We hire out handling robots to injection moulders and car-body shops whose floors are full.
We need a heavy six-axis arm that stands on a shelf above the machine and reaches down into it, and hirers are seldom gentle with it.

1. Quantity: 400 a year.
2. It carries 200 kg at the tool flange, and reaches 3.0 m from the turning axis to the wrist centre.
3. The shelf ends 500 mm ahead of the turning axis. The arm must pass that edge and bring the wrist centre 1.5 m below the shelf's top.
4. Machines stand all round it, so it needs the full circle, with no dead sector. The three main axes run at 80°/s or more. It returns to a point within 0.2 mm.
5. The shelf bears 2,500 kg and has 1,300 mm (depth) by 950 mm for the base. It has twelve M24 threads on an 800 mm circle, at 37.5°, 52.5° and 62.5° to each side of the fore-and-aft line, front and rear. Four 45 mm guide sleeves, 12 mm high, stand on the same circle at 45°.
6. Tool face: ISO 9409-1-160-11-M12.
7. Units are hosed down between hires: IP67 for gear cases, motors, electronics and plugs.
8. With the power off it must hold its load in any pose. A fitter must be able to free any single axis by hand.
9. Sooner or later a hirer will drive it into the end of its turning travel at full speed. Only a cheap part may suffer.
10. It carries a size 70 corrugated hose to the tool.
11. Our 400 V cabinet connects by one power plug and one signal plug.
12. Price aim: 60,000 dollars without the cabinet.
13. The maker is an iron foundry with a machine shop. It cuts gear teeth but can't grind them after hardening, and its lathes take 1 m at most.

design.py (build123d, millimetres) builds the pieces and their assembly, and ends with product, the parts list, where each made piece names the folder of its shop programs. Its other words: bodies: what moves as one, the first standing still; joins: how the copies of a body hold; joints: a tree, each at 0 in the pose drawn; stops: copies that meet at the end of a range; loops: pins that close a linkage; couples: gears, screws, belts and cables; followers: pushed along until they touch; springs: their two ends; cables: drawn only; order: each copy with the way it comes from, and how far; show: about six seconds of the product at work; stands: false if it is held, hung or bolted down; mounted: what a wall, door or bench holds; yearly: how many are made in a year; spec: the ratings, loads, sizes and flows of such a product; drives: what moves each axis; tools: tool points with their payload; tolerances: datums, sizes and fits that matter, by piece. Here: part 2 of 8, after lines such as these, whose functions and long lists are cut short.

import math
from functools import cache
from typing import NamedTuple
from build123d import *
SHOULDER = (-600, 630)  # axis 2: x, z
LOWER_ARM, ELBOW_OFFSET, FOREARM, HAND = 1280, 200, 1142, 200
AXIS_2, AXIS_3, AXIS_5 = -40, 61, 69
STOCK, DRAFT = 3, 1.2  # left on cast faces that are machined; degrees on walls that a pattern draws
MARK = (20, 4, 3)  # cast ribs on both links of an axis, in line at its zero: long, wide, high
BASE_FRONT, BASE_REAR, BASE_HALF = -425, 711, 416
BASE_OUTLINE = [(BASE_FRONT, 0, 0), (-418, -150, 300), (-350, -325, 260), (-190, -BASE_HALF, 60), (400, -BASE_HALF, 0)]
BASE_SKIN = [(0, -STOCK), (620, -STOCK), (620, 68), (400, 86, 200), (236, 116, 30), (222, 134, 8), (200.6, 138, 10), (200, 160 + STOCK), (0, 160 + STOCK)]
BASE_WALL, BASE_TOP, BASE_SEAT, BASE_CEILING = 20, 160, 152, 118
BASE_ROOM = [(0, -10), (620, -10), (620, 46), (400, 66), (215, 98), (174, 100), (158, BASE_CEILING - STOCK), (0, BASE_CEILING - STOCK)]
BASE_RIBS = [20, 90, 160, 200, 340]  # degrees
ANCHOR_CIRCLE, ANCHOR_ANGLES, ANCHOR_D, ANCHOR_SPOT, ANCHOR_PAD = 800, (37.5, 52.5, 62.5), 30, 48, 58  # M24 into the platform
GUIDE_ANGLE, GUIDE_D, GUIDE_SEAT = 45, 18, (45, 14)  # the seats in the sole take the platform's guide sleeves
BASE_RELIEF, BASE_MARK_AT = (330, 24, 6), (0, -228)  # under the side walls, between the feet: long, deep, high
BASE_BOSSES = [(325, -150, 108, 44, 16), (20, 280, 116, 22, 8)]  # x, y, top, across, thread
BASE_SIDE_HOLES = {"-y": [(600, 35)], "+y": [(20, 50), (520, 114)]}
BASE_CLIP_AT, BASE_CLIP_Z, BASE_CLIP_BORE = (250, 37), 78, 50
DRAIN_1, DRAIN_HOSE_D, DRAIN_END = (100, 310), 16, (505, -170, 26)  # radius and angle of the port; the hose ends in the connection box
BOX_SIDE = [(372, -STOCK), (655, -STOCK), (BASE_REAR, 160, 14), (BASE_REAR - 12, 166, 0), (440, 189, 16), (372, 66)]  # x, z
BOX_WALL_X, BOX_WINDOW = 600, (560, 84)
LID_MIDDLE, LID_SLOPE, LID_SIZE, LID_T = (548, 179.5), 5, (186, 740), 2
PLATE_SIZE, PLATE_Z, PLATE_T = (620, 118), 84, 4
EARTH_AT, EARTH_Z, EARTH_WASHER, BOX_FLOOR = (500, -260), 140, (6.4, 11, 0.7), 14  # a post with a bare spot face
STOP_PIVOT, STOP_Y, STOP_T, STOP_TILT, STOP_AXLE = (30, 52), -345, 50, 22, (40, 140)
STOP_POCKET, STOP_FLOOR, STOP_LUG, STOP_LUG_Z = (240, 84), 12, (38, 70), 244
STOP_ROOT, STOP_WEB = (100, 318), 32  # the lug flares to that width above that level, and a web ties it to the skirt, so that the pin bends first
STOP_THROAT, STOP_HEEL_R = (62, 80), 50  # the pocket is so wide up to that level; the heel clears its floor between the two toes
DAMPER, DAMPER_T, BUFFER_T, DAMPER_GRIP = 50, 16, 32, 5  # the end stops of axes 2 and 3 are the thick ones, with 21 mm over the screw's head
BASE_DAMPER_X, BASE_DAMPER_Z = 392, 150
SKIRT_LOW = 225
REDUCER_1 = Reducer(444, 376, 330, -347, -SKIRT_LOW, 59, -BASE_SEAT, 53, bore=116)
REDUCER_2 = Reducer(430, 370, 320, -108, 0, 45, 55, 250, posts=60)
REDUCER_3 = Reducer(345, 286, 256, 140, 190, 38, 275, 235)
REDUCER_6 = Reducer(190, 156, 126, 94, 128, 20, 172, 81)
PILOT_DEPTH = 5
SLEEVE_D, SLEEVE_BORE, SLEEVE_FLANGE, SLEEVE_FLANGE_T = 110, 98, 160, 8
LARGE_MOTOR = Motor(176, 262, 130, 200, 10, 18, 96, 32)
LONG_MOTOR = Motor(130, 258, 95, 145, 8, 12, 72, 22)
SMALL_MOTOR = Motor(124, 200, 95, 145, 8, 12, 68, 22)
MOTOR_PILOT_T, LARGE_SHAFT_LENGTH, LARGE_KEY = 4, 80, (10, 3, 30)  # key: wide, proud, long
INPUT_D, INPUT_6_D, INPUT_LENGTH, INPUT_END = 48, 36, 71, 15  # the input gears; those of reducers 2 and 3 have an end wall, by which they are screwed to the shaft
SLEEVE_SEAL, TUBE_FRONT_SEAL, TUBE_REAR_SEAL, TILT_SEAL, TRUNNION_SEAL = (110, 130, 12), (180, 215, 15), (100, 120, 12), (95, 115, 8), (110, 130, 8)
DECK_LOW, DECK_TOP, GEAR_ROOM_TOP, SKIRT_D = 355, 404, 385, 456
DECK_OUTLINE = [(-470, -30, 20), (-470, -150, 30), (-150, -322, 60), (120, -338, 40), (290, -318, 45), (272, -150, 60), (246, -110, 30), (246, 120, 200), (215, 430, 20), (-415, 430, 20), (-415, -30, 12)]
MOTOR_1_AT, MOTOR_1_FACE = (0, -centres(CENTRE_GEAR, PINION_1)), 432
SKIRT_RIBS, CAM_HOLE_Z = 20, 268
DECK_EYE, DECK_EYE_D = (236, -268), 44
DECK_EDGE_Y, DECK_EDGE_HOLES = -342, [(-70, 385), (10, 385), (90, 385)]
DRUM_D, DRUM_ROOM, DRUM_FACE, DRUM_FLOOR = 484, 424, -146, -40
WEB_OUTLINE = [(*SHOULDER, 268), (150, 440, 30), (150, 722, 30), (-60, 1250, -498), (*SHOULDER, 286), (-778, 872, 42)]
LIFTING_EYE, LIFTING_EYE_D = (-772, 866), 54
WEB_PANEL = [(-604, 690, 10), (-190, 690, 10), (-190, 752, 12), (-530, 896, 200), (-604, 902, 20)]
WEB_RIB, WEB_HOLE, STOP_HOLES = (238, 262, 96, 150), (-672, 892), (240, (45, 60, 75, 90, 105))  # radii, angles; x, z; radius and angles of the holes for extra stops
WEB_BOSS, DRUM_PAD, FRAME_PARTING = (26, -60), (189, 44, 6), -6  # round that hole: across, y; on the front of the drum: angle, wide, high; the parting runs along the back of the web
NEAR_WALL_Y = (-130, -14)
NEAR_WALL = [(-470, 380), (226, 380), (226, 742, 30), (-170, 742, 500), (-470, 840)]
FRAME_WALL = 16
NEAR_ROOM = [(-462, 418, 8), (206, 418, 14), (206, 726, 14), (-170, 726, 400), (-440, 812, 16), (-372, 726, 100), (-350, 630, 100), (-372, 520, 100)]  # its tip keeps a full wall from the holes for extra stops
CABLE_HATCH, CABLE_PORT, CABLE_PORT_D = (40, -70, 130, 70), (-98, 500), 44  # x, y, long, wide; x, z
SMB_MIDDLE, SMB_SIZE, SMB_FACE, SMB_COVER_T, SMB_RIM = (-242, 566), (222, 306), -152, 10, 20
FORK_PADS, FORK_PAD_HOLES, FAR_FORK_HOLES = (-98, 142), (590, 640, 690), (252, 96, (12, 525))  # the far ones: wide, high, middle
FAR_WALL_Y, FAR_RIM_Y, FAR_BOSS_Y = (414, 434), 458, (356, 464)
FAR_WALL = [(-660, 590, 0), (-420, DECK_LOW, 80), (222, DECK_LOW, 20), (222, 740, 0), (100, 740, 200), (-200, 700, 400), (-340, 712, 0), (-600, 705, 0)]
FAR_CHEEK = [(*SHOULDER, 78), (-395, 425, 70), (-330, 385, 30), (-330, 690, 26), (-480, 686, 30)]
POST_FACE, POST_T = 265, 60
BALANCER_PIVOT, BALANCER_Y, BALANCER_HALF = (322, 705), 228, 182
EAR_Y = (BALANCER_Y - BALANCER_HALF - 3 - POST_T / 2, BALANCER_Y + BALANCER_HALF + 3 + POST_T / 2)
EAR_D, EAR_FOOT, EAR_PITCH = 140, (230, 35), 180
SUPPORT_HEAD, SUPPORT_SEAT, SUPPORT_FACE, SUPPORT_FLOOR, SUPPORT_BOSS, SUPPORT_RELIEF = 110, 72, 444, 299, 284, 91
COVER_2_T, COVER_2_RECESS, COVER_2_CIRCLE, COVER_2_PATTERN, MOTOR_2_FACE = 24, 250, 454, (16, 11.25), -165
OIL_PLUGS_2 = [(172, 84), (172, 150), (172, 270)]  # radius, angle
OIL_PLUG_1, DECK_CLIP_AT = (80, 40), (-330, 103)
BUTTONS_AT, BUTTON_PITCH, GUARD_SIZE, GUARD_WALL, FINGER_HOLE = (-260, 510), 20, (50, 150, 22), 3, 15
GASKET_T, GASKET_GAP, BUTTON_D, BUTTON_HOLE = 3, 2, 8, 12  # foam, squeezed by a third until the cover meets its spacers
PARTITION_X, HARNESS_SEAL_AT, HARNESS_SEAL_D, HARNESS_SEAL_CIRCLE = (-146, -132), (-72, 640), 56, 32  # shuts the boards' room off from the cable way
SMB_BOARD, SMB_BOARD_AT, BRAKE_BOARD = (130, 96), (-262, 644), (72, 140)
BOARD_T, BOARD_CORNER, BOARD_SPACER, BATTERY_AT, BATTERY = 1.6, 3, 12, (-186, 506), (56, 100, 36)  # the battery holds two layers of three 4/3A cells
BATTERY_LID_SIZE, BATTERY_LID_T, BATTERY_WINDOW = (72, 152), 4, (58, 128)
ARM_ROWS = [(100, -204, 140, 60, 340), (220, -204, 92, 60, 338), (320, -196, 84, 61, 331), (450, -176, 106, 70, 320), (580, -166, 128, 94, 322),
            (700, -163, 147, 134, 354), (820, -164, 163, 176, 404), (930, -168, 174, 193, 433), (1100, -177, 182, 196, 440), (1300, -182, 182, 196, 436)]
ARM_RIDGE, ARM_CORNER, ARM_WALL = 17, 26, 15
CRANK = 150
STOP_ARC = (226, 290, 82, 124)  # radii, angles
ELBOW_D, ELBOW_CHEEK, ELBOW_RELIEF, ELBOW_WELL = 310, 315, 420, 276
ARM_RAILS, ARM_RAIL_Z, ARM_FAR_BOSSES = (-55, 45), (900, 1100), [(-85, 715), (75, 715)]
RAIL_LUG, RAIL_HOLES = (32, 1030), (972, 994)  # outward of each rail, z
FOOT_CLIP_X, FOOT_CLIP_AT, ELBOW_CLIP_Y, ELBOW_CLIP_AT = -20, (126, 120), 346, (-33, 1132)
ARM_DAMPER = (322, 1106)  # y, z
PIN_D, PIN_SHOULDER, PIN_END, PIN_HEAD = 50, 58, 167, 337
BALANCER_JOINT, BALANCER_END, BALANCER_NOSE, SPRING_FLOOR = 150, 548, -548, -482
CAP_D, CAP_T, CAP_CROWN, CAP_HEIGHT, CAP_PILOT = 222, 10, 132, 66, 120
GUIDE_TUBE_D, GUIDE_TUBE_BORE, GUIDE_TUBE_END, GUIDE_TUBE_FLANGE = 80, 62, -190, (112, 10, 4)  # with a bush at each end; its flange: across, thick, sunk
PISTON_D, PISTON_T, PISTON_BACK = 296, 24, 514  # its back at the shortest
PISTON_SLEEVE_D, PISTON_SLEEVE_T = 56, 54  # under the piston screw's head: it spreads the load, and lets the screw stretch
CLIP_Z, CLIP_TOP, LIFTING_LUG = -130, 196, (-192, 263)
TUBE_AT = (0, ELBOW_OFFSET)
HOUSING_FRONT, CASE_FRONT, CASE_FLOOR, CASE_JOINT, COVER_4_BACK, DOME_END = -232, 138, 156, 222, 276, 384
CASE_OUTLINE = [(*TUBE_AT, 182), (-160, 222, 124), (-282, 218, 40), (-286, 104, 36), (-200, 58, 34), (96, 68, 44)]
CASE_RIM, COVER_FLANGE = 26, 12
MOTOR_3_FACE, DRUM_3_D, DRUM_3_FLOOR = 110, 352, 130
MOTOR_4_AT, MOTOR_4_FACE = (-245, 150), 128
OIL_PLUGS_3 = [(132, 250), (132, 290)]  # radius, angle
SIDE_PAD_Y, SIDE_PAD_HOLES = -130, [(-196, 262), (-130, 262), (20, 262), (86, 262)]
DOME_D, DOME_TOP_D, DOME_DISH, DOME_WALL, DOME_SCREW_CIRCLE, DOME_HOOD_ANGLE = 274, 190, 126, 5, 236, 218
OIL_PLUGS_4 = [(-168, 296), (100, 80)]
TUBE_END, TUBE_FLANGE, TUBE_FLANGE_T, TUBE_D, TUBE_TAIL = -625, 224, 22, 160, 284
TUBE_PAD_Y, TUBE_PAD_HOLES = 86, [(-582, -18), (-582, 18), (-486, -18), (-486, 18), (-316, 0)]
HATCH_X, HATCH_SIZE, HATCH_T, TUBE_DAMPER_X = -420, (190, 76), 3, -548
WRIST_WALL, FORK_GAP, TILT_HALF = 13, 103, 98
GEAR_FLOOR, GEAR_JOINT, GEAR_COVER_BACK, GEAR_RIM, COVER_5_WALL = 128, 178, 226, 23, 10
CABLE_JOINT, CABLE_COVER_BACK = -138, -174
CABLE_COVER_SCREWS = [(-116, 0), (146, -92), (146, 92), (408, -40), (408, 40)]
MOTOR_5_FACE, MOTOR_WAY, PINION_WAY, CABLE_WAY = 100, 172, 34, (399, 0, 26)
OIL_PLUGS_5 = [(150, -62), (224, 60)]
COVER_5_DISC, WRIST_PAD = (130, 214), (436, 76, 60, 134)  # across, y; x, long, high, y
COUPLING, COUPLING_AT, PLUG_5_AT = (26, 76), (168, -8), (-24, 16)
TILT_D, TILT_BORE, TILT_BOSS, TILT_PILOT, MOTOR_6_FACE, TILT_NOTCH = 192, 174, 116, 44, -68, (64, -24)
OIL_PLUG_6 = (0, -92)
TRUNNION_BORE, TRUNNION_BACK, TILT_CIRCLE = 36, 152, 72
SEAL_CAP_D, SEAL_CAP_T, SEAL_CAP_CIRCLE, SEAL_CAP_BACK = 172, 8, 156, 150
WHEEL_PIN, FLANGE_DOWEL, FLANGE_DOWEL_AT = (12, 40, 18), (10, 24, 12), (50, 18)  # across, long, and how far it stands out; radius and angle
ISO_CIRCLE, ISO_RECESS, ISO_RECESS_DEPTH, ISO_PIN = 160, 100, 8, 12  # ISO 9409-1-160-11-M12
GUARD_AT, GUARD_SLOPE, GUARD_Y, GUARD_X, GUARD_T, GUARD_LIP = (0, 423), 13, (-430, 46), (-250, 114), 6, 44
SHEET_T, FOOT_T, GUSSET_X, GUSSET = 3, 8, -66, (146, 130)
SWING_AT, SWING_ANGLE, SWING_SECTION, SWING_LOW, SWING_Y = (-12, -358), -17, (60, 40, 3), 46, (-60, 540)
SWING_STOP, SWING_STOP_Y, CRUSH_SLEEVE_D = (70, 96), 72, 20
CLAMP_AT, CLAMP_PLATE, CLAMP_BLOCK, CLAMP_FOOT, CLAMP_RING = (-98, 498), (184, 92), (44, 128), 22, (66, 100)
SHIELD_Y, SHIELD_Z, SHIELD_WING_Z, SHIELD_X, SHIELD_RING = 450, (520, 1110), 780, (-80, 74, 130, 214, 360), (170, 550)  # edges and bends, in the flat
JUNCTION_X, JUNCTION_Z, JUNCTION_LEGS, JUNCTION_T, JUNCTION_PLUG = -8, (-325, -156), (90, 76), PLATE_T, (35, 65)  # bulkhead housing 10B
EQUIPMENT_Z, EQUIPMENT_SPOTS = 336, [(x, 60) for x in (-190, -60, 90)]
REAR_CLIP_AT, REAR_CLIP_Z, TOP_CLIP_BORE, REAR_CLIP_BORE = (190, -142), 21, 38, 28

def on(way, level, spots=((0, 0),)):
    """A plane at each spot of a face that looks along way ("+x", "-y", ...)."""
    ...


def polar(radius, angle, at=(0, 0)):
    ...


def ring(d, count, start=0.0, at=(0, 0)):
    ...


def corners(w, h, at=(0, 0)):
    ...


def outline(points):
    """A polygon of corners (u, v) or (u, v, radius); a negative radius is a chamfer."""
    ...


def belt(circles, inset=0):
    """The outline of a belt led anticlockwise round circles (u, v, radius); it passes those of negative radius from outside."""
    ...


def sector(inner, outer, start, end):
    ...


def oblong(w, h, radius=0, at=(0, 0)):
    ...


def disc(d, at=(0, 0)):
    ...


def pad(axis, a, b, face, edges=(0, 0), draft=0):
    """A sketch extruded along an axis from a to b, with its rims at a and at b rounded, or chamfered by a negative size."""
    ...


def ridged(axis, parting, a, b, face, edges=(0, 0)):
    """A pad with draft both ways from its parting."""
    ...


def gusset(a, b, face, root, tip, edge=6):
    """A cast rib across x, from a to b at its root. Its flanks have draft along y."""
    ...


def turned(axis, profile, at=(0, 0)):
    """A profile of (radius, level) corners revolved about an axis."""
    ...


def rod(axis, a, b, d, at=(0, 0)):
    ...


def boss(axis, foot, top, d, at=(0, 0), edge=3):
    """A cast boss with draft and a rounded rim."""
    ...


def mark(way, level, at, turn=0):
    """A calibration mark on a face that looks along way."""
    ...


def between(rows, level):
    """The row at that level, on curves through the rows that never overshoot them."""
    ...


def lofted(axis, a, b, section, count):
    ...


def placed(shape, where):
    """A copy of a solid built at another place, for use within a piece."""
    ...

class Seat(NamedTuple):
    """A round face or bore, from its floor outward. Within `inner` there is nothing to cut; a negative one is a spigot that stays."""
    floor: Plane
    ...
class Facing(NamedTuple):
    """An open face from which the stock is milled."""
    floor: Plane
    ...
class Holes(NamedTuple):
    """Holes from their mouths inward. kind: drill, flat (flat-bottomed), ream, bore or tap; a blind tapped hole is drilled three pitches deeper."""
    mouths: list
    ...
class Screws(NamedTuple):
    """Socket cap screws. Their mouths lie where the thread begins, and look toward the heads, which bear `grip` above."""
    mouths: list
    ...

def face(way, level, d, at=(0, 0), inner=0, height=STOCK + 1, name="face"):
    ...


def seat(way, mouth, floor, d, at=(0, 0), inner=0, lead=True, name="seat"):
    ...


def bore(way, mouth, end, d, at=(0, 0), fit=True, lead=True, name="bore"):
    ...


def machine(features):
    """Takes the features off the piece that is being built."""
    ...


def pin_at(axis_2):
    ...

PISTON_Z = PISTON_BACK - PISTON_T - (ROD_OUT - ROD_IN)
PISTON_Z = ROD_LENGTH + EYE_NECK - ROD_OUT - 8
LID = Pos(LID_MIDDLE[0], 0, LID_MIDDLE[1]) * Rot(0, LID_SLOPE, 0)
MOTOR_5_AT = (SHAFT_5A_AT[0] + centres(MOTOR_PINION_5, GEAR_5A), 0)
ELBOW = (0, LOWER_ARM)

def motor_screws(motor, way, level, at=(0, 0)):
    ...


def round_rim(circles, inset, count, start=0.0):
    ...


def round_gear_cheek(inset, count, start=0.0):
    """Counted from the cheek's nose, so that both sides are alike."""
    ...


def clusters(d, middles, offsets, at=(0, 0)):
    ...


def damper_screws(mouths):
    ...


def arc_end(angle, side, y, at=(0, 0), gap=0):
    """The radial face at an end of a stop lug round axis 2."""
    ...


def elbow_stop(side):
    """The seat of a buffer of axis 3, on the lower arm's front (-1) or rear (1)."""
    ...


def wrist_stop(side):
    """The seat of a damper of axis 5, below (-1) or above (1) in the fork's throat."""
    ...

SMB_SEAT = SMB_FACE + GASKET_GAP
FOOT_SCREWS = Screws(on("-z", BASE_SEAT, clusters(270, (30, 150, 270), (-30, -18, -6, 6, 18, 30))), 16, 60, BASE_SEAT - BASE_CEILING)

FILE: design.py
SLEEVE_SCREWS = Screws(on("-z", BASE_CEILING, ring(140, 4, 45)), 6, 20, SLEEVE_FLANGE_T)
LID_SCREWS = Screws(on("+z", 0, corners(LID_SIZE[0] - 24, LID_SIZE[1] - 30)), 6, 12, LID_T)
PLATE_SCREWS = Screws(on("+x", BOX_WALL_X, [(y, PLATE_Z + z) for y in (-298, 298) for z in (-30, 30)]), 6, 12, PLATE_T)
EARTH_SCREWS = Screws(on("+z", EARTH_Z, [EARTH_AT]), 6, 12, 1 + EARTH_WASHER[2])
BASE_CLIP_SCREWS = Screws(on("-z", BASE_CLIP_Z, [BASE_CLIP_AT]), 10, 16, 2)
BASE_DAMPER_SCREWS = damper_screws(on("+z", BASE_DAMPER_Z, [(BASE_DAMPER_X, 0)]))
SKIRT_SCREWS = Screws(on("-z", SKIRT_LOW, ring(412, 24, 7.5)), 12, 65, 45)
MOTOR_1_SCREWS = motor_screws(LARGE_MOTOR, "+z", MOTOR_1_FACE, MOTOR_1_AT)
CASE_2_SCREWS = Screws(on("-y", REDUCER_2.face, ring(400, 24, 7.5, SHOULDER)), 12, 60, REDUCER_2.face - DRUM_FLOOR)
OUTPUT_2_SCREWS = Screws(on("-y", REDUCER_2.out, clusters(256, (60, 180, 300), (-18, -6, 6, 18)) + clusters(200, (60, 180, 300), (-8, 8))), 16, 180, 155)
COVER_2_SCREWS = Screws(on("-y", DRUM_FACE, ring(COVER_2_CIRCLE, *COVER_2_PATTERN, SHOULDER)), 8, 25, 12)
MOTOR_2_SCREWS = motor_screws(LARGE_MOTOR, "-y", MOTOR_2_FACE, SHOULDER)
INPUT_SCREWS = Screws(on("-z", -LARGE_SHAFT_LENGTH), 12, 35, INPUT_END)  # in a large motor's shaft
DECK_CLIP_SCREWS = Screws(on("+z", DECK_TOP, [DECK_CLIP_AT]), 12, 16, 2)
SMB_SCREWS = Screws(on("-y", SMB_SEAT, [(SMB_MIDDLE[0] + x, SMB_MIDDLE[1] + z) for x, z in [*corners(198, 286), (0, -143), (0, 143), (-101, 0)]]), 6, 20, SMB_COVER_T + GASKET_GAP)
BUTTON_GUARD_SCREWS = Screws(on("-y", SMB_FACE - SMB_COVER_T, corners(GUARD_SIZE[0] + 10, 90, BUTTONS_AT)), 4, 10, GUARD_WALL)
BATTERY_LID_SCREWS = Screws(on("-y", SMB_FACE - SMB_COVER_T, corners(48, 140, BATTERY_AT)), 4, 10, BATTERY_LID_T)
SUPPORT_SCREWS = Screws(on("+y", SUPPORT_FACE, ring(91, 4, 45, SHOULDER)), 8, 25, 12)
EAR_SCREWS = Screws(on("+x", POST_FACE, [(y, BALANCER_PIVOT[1] + z * EAR_PITCH / 2) for y in EAR_Y for z in (-1, 1)]), 16, 60, EAR_FOOT[1])
PIN_SCREWS = Screws(on("+y", PIN_END - 2, [(CRANK, 0)]), 16, 180, PIN_HEAD - 18 - (PIN_END - 2))
# Two buffers for axis 2 and two for axis 3, each met 2 degrees beyond the range, and a damper on the arm's back
ARM_DAMPER_SCREWS = damper_screws([arc_end(STOP_ARC[2], -1, 31), arc_end(STOP_ARC[3], 1, 31), elbow_stop(-1), elbow_stop(1), *on("+x", 186, [ARM_DAMPER])])
FOOT_CLIP_SCREWS, ELBOW_CLIP_SCREWS = (Screws(on(*where), 12, 16, 2) for where in (("-x", FOOT_CLIP_X, [FOOT_CLIP_AT]), ("+y", ELBOW_CLIP_Y, [ELBOW_CLIP_AT])))
BALANCER_SCREWS = Screws(on("+z", BALANCER_JOINT, clusters(390, (0, 90, 180, 270), (-8, 0, 8))), 12, 45, 28)
CAP_SCREWS = Screws(on("+z", BALANCER_END, ring(194, 8)), 8, 25, CAP_T)
PISTON_SCREWS = Screws(on("+z", PISTON_Z + 8), 24, 110, PISTON_T - 8 + PISTON_SLEEVE_T)
GUIDE_TUBE_SCREWS = Screws(on("-z", BALANCER_NOSE + GUIDE_TUBE_FLANGE[2], ring(97, 4, 45)), 6, 20, GUIDE_TUBE_FLANGE[1])
CLIP_SCREWS = Screws(on("-x", -CLIP_TOP, [(0, CLIP_Z - 30), (0, CLIP_Z + 30)]), 8, 16, SHEET_T)
CASE_3_SCREWS = Screws(on("+y", REDUCER_3.face, ring(319, 28)), 12, 60, REDUCER_3.flange_t)
OUTPUT_3_SCREWS = Screws(on("+y", REDUCER_3.out, clusters(222, (30, 150, 270), (-18, -6, 6, 18), ELBOW) + clusters(180, (30, 150, 270), (-14, 0, 14), ELBOW)), 12, 60, ELBOW_CHEEK - REDUCER_3.out)
MOTOR_3_SCREWS = motor_screws(LARGE_MOTOR, "-y", MOTOR_3_FACE)
MOTOR_4_SCREWS = motor_screws(LONG_MOTOR, "-x", MOTOR_4_FACE, MOTOR_4_AT)
COVER_4_SCREWS = Screws(on("+x", CASE_JOINT, round_rim(CASE_OUTLINE, 11, 12)), 8, 25, COVER_FLANGE)
COVER_4_DOWELS = round_rim(CASE_OUTLINE, 11, 2, 1 / 24)
DOME_SCREWS = Screws(on("+x", COVER_4_BACK, ring(DOME_SCREW_CIRCLE, 3, 270, TUBE_AT)), 6, 16, 6)
FOOT_PLATE_SCREWS = Screws(on("-y", SIDE_PAD_Y, SIDE_PAD_HOLES), 10, 25, FOOT_T)
JUNCTION_SCREWS = Screws(on("-y", MOTOR_3_FACE, [(JUNCTION_X + 26, -172), (JUNCTION_X + 54, -172)]), 8, 16, JUNCTION_T)
WRIST_SCREWS = Screws(on("+x", TUBE_END, clusters(196, (90, 270), (-50, -30, -10, 10, 30, 50))), 12, 45, TUBE_FLANGE_T)
HATCH_SCREWS = Screws(on("+y", TUBE_PAD_Y, [(HATCH_X - 82, 0), (HATCH_X + 82, 0)]), 6, 12, HATCH_T)
TUBE_DAMPER_SCREWS = damper_screws(on("+y", TUBE_PAD_Y, [(TUBE_DAMPER_X, 0)]))
WRIST_DAMPER_SCREWS = damper_screws([wrist_stop(-1), wrist_stop(1)])
MOTOR_5_SCREWS = motor_screws(SMALL_MOTOR, "-y", MOTOR_5_FACE, MOTOR_5_AT)
COVER_5_SPOTS, COVER_5_DOWELS = round_gear_cheek(13, 12), round_gear_cheek(13, 2, 1 / 24)
COVER_5_SCREWS = Screws(on("+y", GEAR_JOINT, COVER_5_SPOTS), 8, 25, COVER_FLANGE)
CABLE_SCREWS = Screws(on("-y", CABLE_JOINT, CABLE_COVER_SCREWS), 8, 20, 8)
WHEEL_5_PINS, WHEEL_PIN_Y = ring(TILT_CIRCLE, 2), TILT_HALF + WHEEL_PIN[1] - WHEEL_PIN[2]
WHEEL_5_SCREWS = Screws(on("+y", TILT_HALF, clusters(TILT_CIRCLE, (90, 270), (-54, -18, 18, 54))), 12, 80, 60)
TRUNNION_SCREWS = Screws(on("-y", -TILT_HALF, ring(TILT_CIRCLE, 6)), 8, 50, 37)
SEAL_CAP_SCREWS = Screws(on("-y", CABLE_JOINT, ring(SEAL_CAP_CIRCLE, 4, 45)), 6, 20, SEAL_CAP_T)
COUPLING_CLIP_SCREWS = Screws(on("-y", CABLE_JOINT + 14, [(COUPLING_AT[0], COUPLING_AT[1] + COUPLING[0] / 2 + 8)]), 6, 12, 2)
MOTOR_6_SCREWS = motor_screws(SMALL_MOTOR, "+z", MOTOR_6_FACE)
CASE_6_SCREWS = Screws(on("-z", -REDUCER_6.face, ring(174, 20, 9)), 8, 35, REDUCER_6.flange_t)
FLANGE_SCREWS = Screws(on("-z", -REDUCER_6.out, ring(76, 10)), 10, 25, HAND - REDUCER_6.out - ISO_RECESS_DEPTH - 11)
SHIELD_SCREWS = Screws(on("+y", SHIELD_Y, [(x, z) for x in ARM_RAILS for z in (ARM_RAIL_Z[0] + 30, ARM_RAIL_Z[1] - 10)]), 10, 20, SHEET_T)
TOP_CLIP_SCREWS = Screws(on("+z", EQUIPMENT_Z, EQUIPMENT_SPOTS[:1]), 12, 16, 2)
REAR_CLIP_SCREWS = Screws(on("-z", REAR_CLIP_Z, [REAR_CLIP_AT]), 8, 12, 2)
BATTERY_SCREWS = Screws(on("+y", SMB_FACE - SMB_COVER_T, [(BATTERY_AT[0], BATTERY_AT[1] + side * (BATTERY[1] / 2 + 7)) for side in (-1, 1)]), 4, 6, 2)
BOARD_SPOTS = corners(SMB_BOARD[0] - 10, SMB_BOARD[1] - 10, SMB_BOARD_AT) + corners(BRAKE_BOARD[0] - 10, BRAKE_BOARD[1] - 10, BUTTONS_AT) + [(BUTTONS_AT[0] + side * (BRAKE_BOARD[0] / 2 - 5), BUTTONS_AT[1]) for side in (-1, 1)]
BOARD_SCREWS = Screws(on("+y", SMB_FACE + BOARD_SPACER, BOARD_SPOTS), 3, 6, BOARD_T)
PIVOT_SCREWS = Screws(on("+z", 0, corners(100, 100, SWING_AT)), 8, 20, GUARD_T)
SWING_SCREWS = Screws(on("+z", SWING_LOW), 12, 60, SWING_SECTION[1])
SWING_DAMPER_SCREWS = Screws(on("-x", SWING_SECTION[0] / 2 + DAMPER_T, [(SWING_STOP_Y, SWING_LOW + SWING_SECTION[1] / 2)]), 6, 12, DAMPER_GRIP)
HOSE_CLAMP_SCREWS = Screws(on("-z", 0, corners(34, 34)), 8, 20, GUARD_T)
CLAMP_PLATE_SCREWS = Screws(on("+z", SWING_LOW, [(0, CLAMP_AT[1] + side * 15) for side in (-1, 1)]), 8, 55, SWING_SECTION[1] + GUARD_T)
RING_CLAMP_SCREWS = Screws(on("-z", 0, [(0, -20), (0, 20)]), 6, 16, SHEET_T)
WRIST_RING_SCREWS = RING_CLAMP_SCREWS._replace(length=20, grip=FOOT_T)
WRIST_BRACKET_SCREWS = Screws(on("+y", WRIST_PAD[3], corners(32, 20, (WRIST_PAD[0], 0))), 8, 20, FOOT_T)


def plug_screws(cutout):
    """Through the connector's flange and its plate, into the rear shell."""
    return Screws(on("+z", -PLATE_T, corners(cutout[0] + 18, 32)), 4, 16, PLATE_T + 4)


def oil_ports(way, level, spots, wall):
    return Holes(on(way, level, spots), 20, wall + STOCK, "tap", True, 1.5, "oil ports M20 x 1.5")


# Fill, level and drain ports. Axis 1 is filled until oil covers its centre gear, and drained by a hose under the base; axis 6 is turned with its one port down
OIL_PORTS = {
    1: oil_ports("+z", DECK_TOP, [OIL_PLUG_1], DECK_TOP - GEAR_ROOM_TOP),
    2: oil_ports("-y", DRUM_FACE - COVER_2_T - 4, [polar(*port, SHOULDER) for port in OIL_PLUGS_2], 20),
    3: oil_ports("-y", MOTOR_3_FACE, [polar(*port) for port in OIL_PLUGS_3], DRUM_3_FLOOR - MOTOR_3_FACE),
    4: oil_ports("+x", COVER_4_BACK + 2, OIL_PLUGS_4, 18),
    5: oil_ports("+y", GEAR_COVER_BACK + 1, OIL_PLUGS_5, 16),
    6: oil_ports("-x", -TILT_D / 2 - 1, [OIL_PLUG_6], 16)._replace(through=False),
}
DRAIN_PORT = oil_ports("-z", BASE_CEILING, [polar(*DRAIN_1)], BASE_SEAT - BASE_CEILING)


def motor_seat(motor, way, level, end, at=(0, 0), lead=True):
    return [face(way, level, motor.circle + 26, at, motor.pilot, name="motor face"), bore(way, level, end, motor.pilot, at, lead=lead, name="motor pilot")]


# ======== Base
ANCHOR_SPOTS = [(i * x, j * y) for x, y in (polar(ANCHOR_CIRCLE / 2, a) for a in ANCHOR_ANGLES) for i in (-1, 1) for j in (-1, 1)]
GUIDE_SPOTS = ring(ANCHOR_CIRCLE, 4, GUIDE_ANGLE)


def anchor_group(i, j, radius):
    ends = [polar(r, a) for r, a in ((ANCHOR_CIRCLE / 2, ANCHOR_ANGLES[0]), (470, ANCHOR_ANGLES[0] + 7), (480, ANCHOR_ANGLES[2] + 3), (ANCHOR_CIRCLE / 2, ANCHOR_ANGLES[2]))]
    return belt([(i * x, j * y, radius) for x, y in ends][:: i * j])


def base_plan(inset=0):
    half = [(x * (1 + inset / BASE_FRONT) if x < 0 else x, y * (1 - inset / BASE_HALF), r) for x, y, r in BASE_OUTLINE[1:]]
    return outline([(BASE_FRONT + inset - 2, 0, 1500), *half, *[(x, -y, r) for x, y, r in half[::-1]]])

@cache
def base_blank():
    groups = [(i, j) for i in (-1, 1) for j in (-1, 1)]
    pocket_at = (STOP_PIVOT[0], STOP_Y)
    with BuildPart() as room:
        add(turned("z", BASE_ROOM))
        add(pad("z", -10, 200, base_plan(BASE_WALL)), mode=Mode.INTERSECT)
        add([
            *[pad("z", -20, 200, anchor_group(i, j, 58)) for i, j in groups],
            pad("z", -20, 200, oblong(STOP_POCKET[0] + 36, STOP_POCKET[1] + 84, 20, (STOP_PIVOT[0], STOP_Y - 10))),
            *[placed(pad("z", 10, 200, oblong(290, 18, 0, (335, 0))), Rot(0, 0, angle)) for angle in BASE_RIBS],
            boss("z", 110, BASE_CLIP_Z, 30, BASE_CLIP_AT),
        ], mode=Mode.SUBTRACT)
    with BuildPart() as box:
        add(pad("y", -BASE_HALF - 1, BASE_HALF + 1, outline(BOX_SIDE)))
        add(pad("z", -STOCK, 200, oblong(2000, 2 * BASE_HALF), draft=DRAFT), mode=Mode.INTERSECT)
        fillet([e for e in box.edges() if abs(e.center().Y) > 400 and e.center().Z > 0], 9)
    with BuildPart() as base:
        add(turned("z", BASE_SKIN))
        add(pad("z", -STOCK, 200, base_plan(), draft=DRAFT), mode=Mode.INTERSECT)
        fillet([e for e in base.edges() if 70 < e.center().Z < 100 and e.bounding_box().size.Z < 20 and math.hypot(*tuple(e @ 0.5)[:2]) > 405 and (e @ 0.5).X < 410], 9)
        add([
            box.part,
            pad("z", 60, BASE_DAMPER_Z, oblong(126, 130, 30, (BASE_DAMPER_X + 20, 0)), (0, 8), 8),
            pad("y", STOP_Y + 60, -BASE_HALF - 0.5, outline([(-105, 20), (165, 20), (165, 70), (150, 92, 8), (-92, 92, 8), (-105, 70)]), (0, 6)),
            *[boss("z", top - 23, top, d, (x, y)) for x, y, top, d, _ in BASE_BOSSES],
            pad("z", 110, 156, oblong(24, 28, 4, BASE_MARK_AT), (0, 2), DRAFT),
            pad("z", 110, 152, oblong(MARK[1] + 2, 12, 2, (0, BASE_MARK_AT[1] - 11)), draft=DRAFT),
        ])
        add([pad("z", ANCHOR_PAD + STOCK, 140, anchor_group(i, j, 42), (6, 0), -14) for i, j in groups], mode=Mode.SUBTRACT)
        add(room.part, mode=Mode.SUBTRACT)
        add([
            pad("z", STOP_THROAT[1], 130, oblong(*STOP_POCKET, 12, pocket_at)),
            pad("z", STOP_FLOOR, 130, oblong(STOP_POCKET[0], STOP_THROAT[0], 12, pocket_at)),
            *[boss("z", -2 * STOCK, GUIDE_SEAT[1] - STOCK, GUIDE_SEAT[0] - 2 * STOCK - 2, at, 0) for at in GUIDE_SPOTS],
            *[pad("y", side * (BASE_HALF + 2), side * (BASE_HALF - BASE_RELIEF[1]), oblong(BASE_RELIEF[0], 2 * BASE_RELIEF[2] + 20, 12, (STOP_PIVOT[0], -10))) for side in (-1, 1)],
            *[rod("z", -2 * STOCK, ANCHOR_PAD + 2 * STOCK, ANCHOR_D, at) for at in ANCHOR_SPOTS],
            # Connection box: a room under the lid, a tunnel to the middle, and a porch for the plugs
            pad("z", BOX_FLOOR, 158, oblong(128, 2 * BASE_HALF - 36, 20, (BOX_WALL_X - 78, 0))),
            placed(pad("z", -40, 10, oblong(LID_SIZE[0] - 80, LID_SIZE[1] - 60, 14, (-24, 0))), LID),
            placed(pad("z", 0, 10, oblong(LID_SIZE[0] + 6, LID_SIZE[1] + 6, 14)), LID),
            pad("x", 330, 480, oblong(200, 76, 20, (0, 28))),
            pad("z", 40, BASE_DAMPER_Z - 36, oblong(68, 80, 20, (BASE_DAMPER_X + 18, 0)), (0, 8), DRAFT),
            *[pad("x", 396, 444, outline([(j * 120, -10), (j * 396, -10), (j * 396, 76, 20), (j * 120, 76, 20)])) for j in (-1, 1)],
            pad("x", BOX_WALL_X, BASE_REAR + 10, oblong(2 * BASE_HALF - 40, 132, 14, (0, PLATE_Z - 2))),
            pad("x", BOX_WALL_X - 30, BOX_WALL_X + 1, oblong(*BOX_WINDOW, 14, (0, PLATE_Z))),
        ], mode=Mode.SUBTRACT)
        add(boss("z", BOX_FLOOR - 2, EARTH_Z + STOCK, 22, EARTH_AT, 0))
    return base.part


BASE_CUTS = [
    Holes(on("+z", ANCHOR_PAD + STOCK, GUIDE_SPOTS), GUIDE_D, ANCHOR_PAD + 3 * STOCK, through=True, name="guide holes"),
    Facing(on("-z", 0, [((BASE_FRONT + 660) / 2, 0)])[0], 670 - BASE_FRONT, 2 * BASE_HALF + 10, "sole"),
    face("-z", BASE_CEILING, 300, inner=SLEEVE_D, name="face for the screw heads"),
    *FOOT_SCREWS.clear("reducer screws"),
    DRAIN_PORT,
    BASE_CLIP_SCREWS.tapped("cable clip"),
    SLEEVE_SCREWS.tapped("sleeve screws"),
    face("+z", BASE_TOP, 404, inner=REDUCER_1.carrier, name="top of the neck"),
    seat("+z", BASE_TOP, BASE_SEAT, REDUCER_1.carrier, inner=SLEEVE_D, name="reducer seat"),
    bore("+z", BASE_SEAT, BASE_CEILING - STOCK, SLEEVE_D, name="sleeve bore"),
    *[face("+z", ANCHOR_PAD, ANCHOR_SPOT, at, ANCHOR_D, name="spot face") for at in ANCHOR_SPOTS],
    BASE_DAMPER_SCREWS.tapped("damper"),
    LID_SCREWS.at(LID).tapped("lid screws"),
    PLATE_SCREWS.tapped("plate screws", 16),
    Holes(on("-y", -BASE_HALF, [STOP_PIVOT]), STOP_AXLE[0], STOP_AXLE[1] + 8, "ream", True, name="stop axle"),
    Holes(on("-y", -BASE_HALF, [(STOP_PIVOT[0] + 42, STOP_PIVOT[1] + 10)]), 8, 14, "tap", name="earth point"),
    Holes([mouth.offset(STOCK) for mouth in EARTH_SCREWS.mouths], 25, STOCK, "flat", name="earth face"),
    EARTH_SCREWS.tapped("earth screw"),
    *[Holes(on("+z", top, [(x, y)]), d, d, "tap", name="bracket hole") for x, y, top, _, d in BASE_BOSSES],
    *[Holes(on(way, side * round(BASE_HALF - z * math.tan(math.radians(DRAFT))), [(x, z)]), 8, 10, "tap", name="bracket hole") for way, side in (("-y", -1), ("+y", 1)) for x, z in BASE_SIDE_HOLES[way]],
]
GUIDE_SEATS = [seat("-z", 0, GUIDE_SEAT[1], GUIDE_SEAT[0], at, name="guide seat") for at in GUIDE_SPOTS]


def make_base():
    with BuildPart() as base:
        add(base_blank())
        machine(BASE_CUTS + GUIDE_SEATS)
    return base.part


# ======== Frame
@cache
def frame_blank():
    near, far = NEAR_WALL_Y
    low, lug = SKIRT_LOW - STOCK, (-STOP_PIVOT[0], -STOP_Y - 4)
    long_rib = pad("z", DECK_LOW + 3, 204, outline([(222, -17), (245, -15, 5), (245, 15, 5), (222, 17)]), draft=DRAFT)
    short_rib = pad("z", DECK_LOW + 3, 236, outline([(218, -13), (239, -10), (239, 10), (218, 13)]), draft=DRAFT)
    flare = [(STOP_ROOT[1], STOP_WEB - 2, STOP_LUG[1] - 8), (DECK_LOW + 5, STOP_ROOT[0], STOP_LUG[1] - 4)]
    with BuildPart() as frame:
        # Deck and the ribbed skirt round reducer 1
        add([
            pad("z", DECK_TOP, DECK_LOW, outline(DECK_OUTLINE), (10, -6), DRAFT),
            turned("z", [(0, low), (SKIRT_D / 2, low), (SKIRT_D / 2 + 2.5, DECK_LOW - 16, 12), (SKIRT_D / 2 + 18, DECK_LOW + 2), (0, DECK_LOW + 2)]),
            pad("z", DECK_TOP - 10, MOTOR_1_FACE - 2, oblong(196, 196, 30, MOTOR_1_AT), (0, -3), 2),
            *[boss("z", MOTOR_1_FACE - 4, MOTOR_1_FACE + STOCK, d, at, 0) for d, at in [(152, MOTOR_1_AT), *[(36, at) for at in ring(LARGE_MOTOR.circle, 4, 45, MOTOR_1_AT)]]],
            boss("z", DECK_LOW + 5, 334, 150, MOTOR_1_AT, -7),
            pad("y", -300, DECK_EDGE_Y, oblong(230, 56, 12, DECK_EDGE_HOLES[1]), (0, 4), DRAFT),
            pad("z", DECK_LOW + 5, STOP_LUG_Z, oblong(*STOP_LUG, 12, lug), (0, 5), 2),
            lofted("z", flare[0][0], flare[1][0], lambda z: oblong(*between(flare, z)[1:], 3, lug), 2),
            pad("z", DECK_LOW + 5, STOP_LUG_Z + 8, oblong(STOP_WEB + 2, lug[1] - 230, 0, (lug[0], (lug[1] + 190) / 2)), (0, -3), DRAFT),
            # Near side: drum of axis 2, its web with the lifting eye, and the hollow wall
            turned("y", [(0, DRUM_FACE - STOCK), (DRUM_D / 2, DRUM_FACE - STOCK), (DRUM_D / 2 + 3, -72, 14), (262, -50), (0, -50)], SHOULDER),
            placed(pad("y", -50, DRUM_FACE + 4, oblong(2 * DRUM_PAD[2], DRUM_PAD[1], 3, (DRUM_D / 2 + 2, 0)), draft=DRAFT), Pos(SHOULDER[0], 0, SHOULDER[1]) * Rot(0, -DRUM_PAD[0], 0)),
            pad("y", -2, -56, belt(WEB_OUTLINE), (FRAME_PARTING + 2, 12), DRAFT),
            boss("y", -40, WEB_BOSS[1], WEB_BOSS[0], WEB_HOLE),
            pad("y", -42, -67, outline(WEB_PANEL), (0, 7), DRAFT),
            pad("y", -50, -65, sector(*WEB_RIB), (0, 5), DRAFT).moved(Pos(SHOULDER[0], 0, SHOULDER[1])),
            mark("+z", SHOULDER[1] + WEB_OUTLINE[4][2], (SHOULDER[0], FRAME_PARTING - MARK[0] / 2), 90),
            boss("y", -12, REDUCER_2.face + STOCK, REDUCER_2.flange + 8, SHOULDER, 0),
            pad("y", far, near, outline(NEAR_WALL), (12, 16), DRAFT),
            pad("y", near + 10, SMB_SEAT - STOCK, oblong(SMB_SIZE[0] + 4, SMB_SIZE[1] + 4, 14, SMB_MIDDLE), draft=DRAFT),
            *[pad("y", near + 10, near - 12, belt([(x, FORK_PAD_HOLES[0], 22), (x, FORK_PAD_HOLES[-1], 22)]), (0, 4), DRAFT) for x in FORK_PADS],
            pad("y", near + 10, near - 5, oblong(130, 40, 6, (20, 660)), (0, 2), DRAFT),
            gusset(188, 222, outline([(-114, 390), (-250, 390), (-250, 412, 10), (-114, 525)]), -110, -260),
            pad("z", 730, 746, oblong(CABLE_HATCH[2] + 30, CABLE_HATCH[3] + 20, 22, CABLE_HATCH[:2]), (0, 2), DRAFT),
            # Far side: wall with its rail, and the cheek that holds the support shaft
            pad("y", *FAR_WALL_Y, outline(FAR_WALL), (5, 5), DRAFT),
            pad("y", FAR_WALL_Y[0] + 2, FAR_RIM_Y, outline([(-340, 650), (130, 660, 30), (170, 600, 20), (225, 600), (225, 742), (100, 742, 200), (-200, 702, 400), (-340, 714)]), (0, 9), DRAFT),
            ridged("y", sum(FAR_WALL_Y) / 2, 384, 440, belt(FAR_CHEEK), (14, 4)),
            pad("y", 436, FAR_RIM_Y + 1, belt(FAR_CHEEK, 2), (0, 8), DRAFT),
        ])
        add(pad("y", 441, 470, outline([(-520, 555, 14), (-410, 440, 30), (-352, 430, 14), (-352, 560, 14)]), (0, 0), -20), mode=Mode.SUBTRACT)
        add([
            turned("y", [(0, FAR_BOSS_Y[0]), (70, FAR_BOSS_Y[0], -4), (83, 400), (81.5, FAR_BOSS_Y[1], 10), (0, FAR_BOSS_Y[1])], SHOULDER),
            boss("y", 430, FAR_BOSS_Y[1], 130, pin_at(0), 8),
        ])
        post = outline([(140, 690), (170, 596, 20), (POST_FACE + STOCK + 0.8, 591), (POST_FACE + STOCK + 0.8, 819), (196, 819, 14), (150, 730)])
        add([
            *[pad("y", y - POST_T / 2, y + POST_T / 2, post, (6, 6), DRAFT) for y in EAR_Y],
            ridged("y", FRAME_PARTING, -60, EAR_Y[0], outline([(130, 560), (224, 560), (224, 812, 10), (190, 812, 10), (130, 730)]), (8, 0)),
        ])
        # Lugs that the lower arm's buffers meet
        stops = [arc_end(STOP_ARC[2] + AXIS_2 - 2, -1, 20, SHOULDER, BUFFER_T), arc_end(STOP_ARC[3] + 162, 1, 20, SHOULDER, BUFFER_T)]
        add([
            *[placed(pad("x", -32, 32, oblong(58, 44, 6, (0, 22)), (0, 4), DRAFT), stop) for stop in stops],
            *[placed(rib, Rot(0, 0, (k + shift) * 360 / SKIRT_RIBS)) for k in range(SKIRT_RIBS) for rib, shift in ((long_rib, 0), (short_rib, 0.5))],
            mark("-y", -243, (0, 220), 90),
        ])
        # Rooms
        add([
            turned("z", [(0, SKIRT_LOW + 22), (REDUCER_1.pilot / 2 + 6, SKIRT_LOW + 22, -4), (REDUCER_1.pilot / 2 + 6, GEAR_ROOM_TOP, -5), (0, GEAR_ROOM_TOP)]),
            turned("y", [(0, DRUM_FACE + 8), (DRUM_ROOM / 2 + 4, DRUM_FACE + 8, -3), (DRUM_ROOM / 2 + 4, DRUM_FLOOR - STOCK, -3), (0, DRUM_FLOOR - STOCK)], SHOULDER),
            rod("z", 346, DECK_TOP, 124, MOTOR_1_AT),
            *[ridged("y", (near + far) / 2, near + FRAME_WALL, far - FRAME_WALL, room) for room in outline(NEAR_ROOM).cut(oblong(PARTITION_X[1] - PARTITION_X[0], 2000, 0, (sum(PARTITION_X) / 2, 0))).faces()],
            rod("x", PARTITION_X[0] - 2, PARTITION_X[1] + 2, HARNESS_SEAL_D, HARNESS_SEAL_AT),
            pad("y", SMB_FACE - 10, near + 20, oblong(SMB_SIZE[0] - 2 * SMB_RIM, SMB_SIZE[1] - 2 * SMB_RIM, 10, SMB_MIDDLE), draft=DRAFT),
            pad("y", 10, -70, outline([(-80, DECK_LOW), (80, DECK_LOW), (80, 590, 50), (-80, 590, 50)]), draft=DRAFT).intersect(pad("z", DECK_TOP, 600, oblong(200, 200))).solid(),
            pad("z", 760, 700, oblong(*CABLE_HATCH[2:], 16, CABLE_HATCH[:2]), draft=DRAFT),
            pad("z", DECK_LOW - 5, DECK_TOP - 20, outline([(-395, 30, 20), (-250, 30, 20), (-190, 180, 60), (-86, 250, 30), (-86, 400, 20), (-395, 400, 20)]), (0, -6), 2),
            pad("z", DECK_LOW - 5, DECK_TOP - 20, outline([(50, 260, 30), (195, 180, 20), (190, 400, 20), (50, 400, 20)]), (0, -6), 2),
            turned("y", [(0, -70), (LIFTING_EYE_D / 2 + 2, -70), (LIFTING_EYE_D / 2, FRAME_PARTING), (LIFTING_EYE_D / 2 + 6, 0), (0, 0)], LIFTING_EYE),
            pad("y", 480, 370, disc(95, pin_at(0)), draft=DRAFT),
            pad("z", 420, 340, disc(DECK_EYE_D + 2, DECK_EYE), draft=DRAFT),
            rod("y", near - 5, near + 20, CABLE_PORT_D, CABLE_PORT),
        ], mode=Mode.SUBTRACT)
    return frame.part


FRAME_CUTS = [
    face("-z", SKIRT_LOW, REDUCER_1.flange + 3, inner=REDUCER_1.pilot, height=24, name="reducer face"),
    bore("-z", SKIRT_LOW, SKIRT_LOW + 24, REDUCER_1.pilot, name="reducer pilot"),
    SKIRT_SCREWS.tapped("reducer screws"),
    bore("-z", GEAR_ROOM_TOP, DECK_TOP + 1, SLEEVE_SEAL[1], lead=False, name="seal bore"),
    face("+z", MOTOR_1_FACE, 166, MOTOR_1_AT, LARGE_MOTOR.pilot, name="motor 1 face"),
    Holes([mouth.offset(STOCK) for mouth in MOTOR_1_SCREWS.mouths], 48, STOCK, "flat", name="lands of the motor's corners"),
    bore("+z", MOTOR_1_FACE, DECK_TOP - 4, LARGE_MOTOR.pilot, MOTOR_1_AT, name="motor 1 pilot"),
    MOTOR_1_SCREWS.tapped("motor screws"),
    face("-y", DRUM_FACE, DRUM_D + 4, SHOULDER, DRUM_ROOM, name="cover face"),
    bore("-y", DRUM_FACE, DRUM_FACE + 10, DRUM_ROOM, SHOULDER, name="cover pilot"),
    face("-y", DRUM_FLOOR, DRUM_ROOM, SHOULDER, REDUCER_2.pilot, name="face for the screw heads"),
    COVER_2_SCREWS.tapped("cover screws"),
    Facing(on("-y", SMB_SEAT, [SMB_MIDDLE])[0], SMB_SIZE[0] + 6, SMB_SIZE[1] + 6, "electronics cover face"),
    SMB_SCREWS.tapped("cover screws"),
    face("+y", REDUCER_2.face, REDUCER_2.flange + 10, SHOULDER, REDUCER_2.pilot, name="reducer 2 face"),
    bore("-y", DRUM_FLOOR, REDUCER_2.face + STOCK + 1, REDUCER_2.pilot, SHOULDER, lead=False, name="reducer 2 pilot"),
    *CASE_2_SCREWS.clear("reducer screws"),
    seat("+y", FAR_BOSS_Y[1], SUPPORT_FACE, SUPPORT_HEAD + 2, SHOULDER, SUPPORT_SEAT, name="recess of the support shaft"),
    bore("+y", SUPPORT_FACE, FAR_BOSS_Y[0] - 1, SUPPORT_SEAT, SHOULDER, name="support shaft bore"),
    SUPPORT_SCREWS.tapped("shaft screws"),
    *[Facing(plane, POST_T + 4, 232, "ear face") for plane in on("+x", POST_FACE, [(y, BALANCER_PIVOT[1]) for y in EAR_Y])],
    EAR_SCREWS.tapped("ear screws"),
    OIL_PORTS[1],
    DECK_CLIP_SCREWS.tapped("cable clip", 22),
    Holes([Plane((*polar(243, a), CAM_HOLE_Z), z_dir=(*polar(1, a), 0)) for a in range(0, 360, 360 // SKIRT_RIBS)], 10, 16, "tap", name="cam holes"),
    Holes(on("-y", DECK_EDGE_Y, DECK_EDGE_HOLES[::2]), 20, 26, "tap", name="fork pocket holes"),
    Holes(on("-y", DECK_EDGE_Y, DECK_EDGE_HOLES[1:2]), 12, 16, "tap", name="bracket hole"),
    Holes(on("-y", NEAR_WALL_Y[0] - 12, [(x, z) for x in FORK_PADS for z in FORK_PAD_HOLES]), 16, 14, "tap", name="fork pocket holes"),
    Holes(on("+y", FAR_RIM_Y, [(-260, 680), (-185, 680), (20, 700), (95, 700)]), 12, 20, "tap", name="bracket holes"),
    Holes(on("+y", FAR_WALL_Y[1], corners(*FAR_FORK_HOLES)), 20, FAR_WALL_Y[1] - FAR_WALL_Y[0] + 1, "tap", True, name="fork pocket holes"),
    Holes(on("+y", -2, [polar(STOP_HOLES[0], angle, SHOULDER) for angle in STOP_HOLES[1]]), 16, 24, "tap", name="holes for extra stops"),
    Holes(on("-y", WEB_BOSS[1], [WEB_HOLE]), 10, 14, "tap", name="bracket hole"),
]


def make_frame():
    with BuildPart() as frame:
        add(frame_blank())
        machine(FRAME_CUTS)
    return frame.part


@cache
def shoulder_cover_blank():
    back, front, rim = DRUM_FACE + STOCK, DRUM_FACE - COVER_2_T, DRUM_FACE + PILOT_DEPTH
    with BuildPart() as cover:
        add(turned("y", [(0, rim - 4), (70, rim - 4), (74, rim), (122, rim), (134, DRUM_FACE - 8), (184, DRUM_FACE - 8), (196, rim), (DRUM_ROOM / 2 + STOCK, rim), (DRUM_ROOM / 2 + STOCK + 0.2, back), (DRUM_D / 2, back),
                         (DRUM_D / 2 - 1, front + 3, 5), (214, front), (COVER_2_RECESS / 2 + 3, front), (COVER_2_RECESS / 2, MOTOR_2_FACE - STOCK), (0, MOTOR_2_FACE - STOCK)], SHOULDER))
        add([boss("y", front + 2, front - 4, 34, polar(*port, SHOULDER), 2) for port in OIL_PLUGS_2])
        niches = zip(*[ring(d, *COVER_2_PATTERN, SHOULDER) for d in (COVER_2_CIRCLE, DRUM_D + 10)])
        add([pad("y", DRUM_FACE - COVER_2_SCREWS.grip - 2, front - 1, belt([(*at, 13), (*outer, 15)]), draft=-DRAFT) for at, outer in niches], mode=Mode.SUBTRACT)
    return cover.part


SHOULDER_COVER_CUTS = [
    Seat(on("+y", DRUM_FACE, [SHOULDER])[0], DRUM_D + 44, PILOT_DEPTH + STOCK + 1, -(DRUM_ROOM - 0.06), True, name="spigot and joint face"),
    *motor_seat(LARGE_MOTOR, "-y", MOTOR_2_FACE, DRUM_FACE + 2, SHOULDER),
    MOTOR_2_SCREWS.tapped("motor screws", 30),
    *COVER_2_SCREWS.clear(sunk=2),
    OIL_PORTS[2],
]


def make_shoulder_cover():
    with BuildPart() as cover:
        add(shoulder_cover_blank())
        machine(SHOULDER_COVER_CUTS)
    return cover.part


# ======== Lower arm
RAIL_LUGS = [(x + side * RAIL_LUG[0], RAIL_LUG[1]) for x, side in zip(ARM_RAILS, (-1, 1))]


def arm_section(z, wall=0):
    _, front, rear, near, far = between(ARM_ROWS, z)
    front, rear, near, far, middle, r = front + wall, rear - wall, near + wall * 1.05, far - wall * 1.05, (near + far) / 2, ARM_CORNER - wall
    return outline([(front + ARM_RIDGE, near, r), (rear - ARM_RIDGE, near, r), (rear, middle, 40), (rear - ARM_RIDGE, far, r), (front + ARM_RIDGE, far, r), (front, middle, 40)])
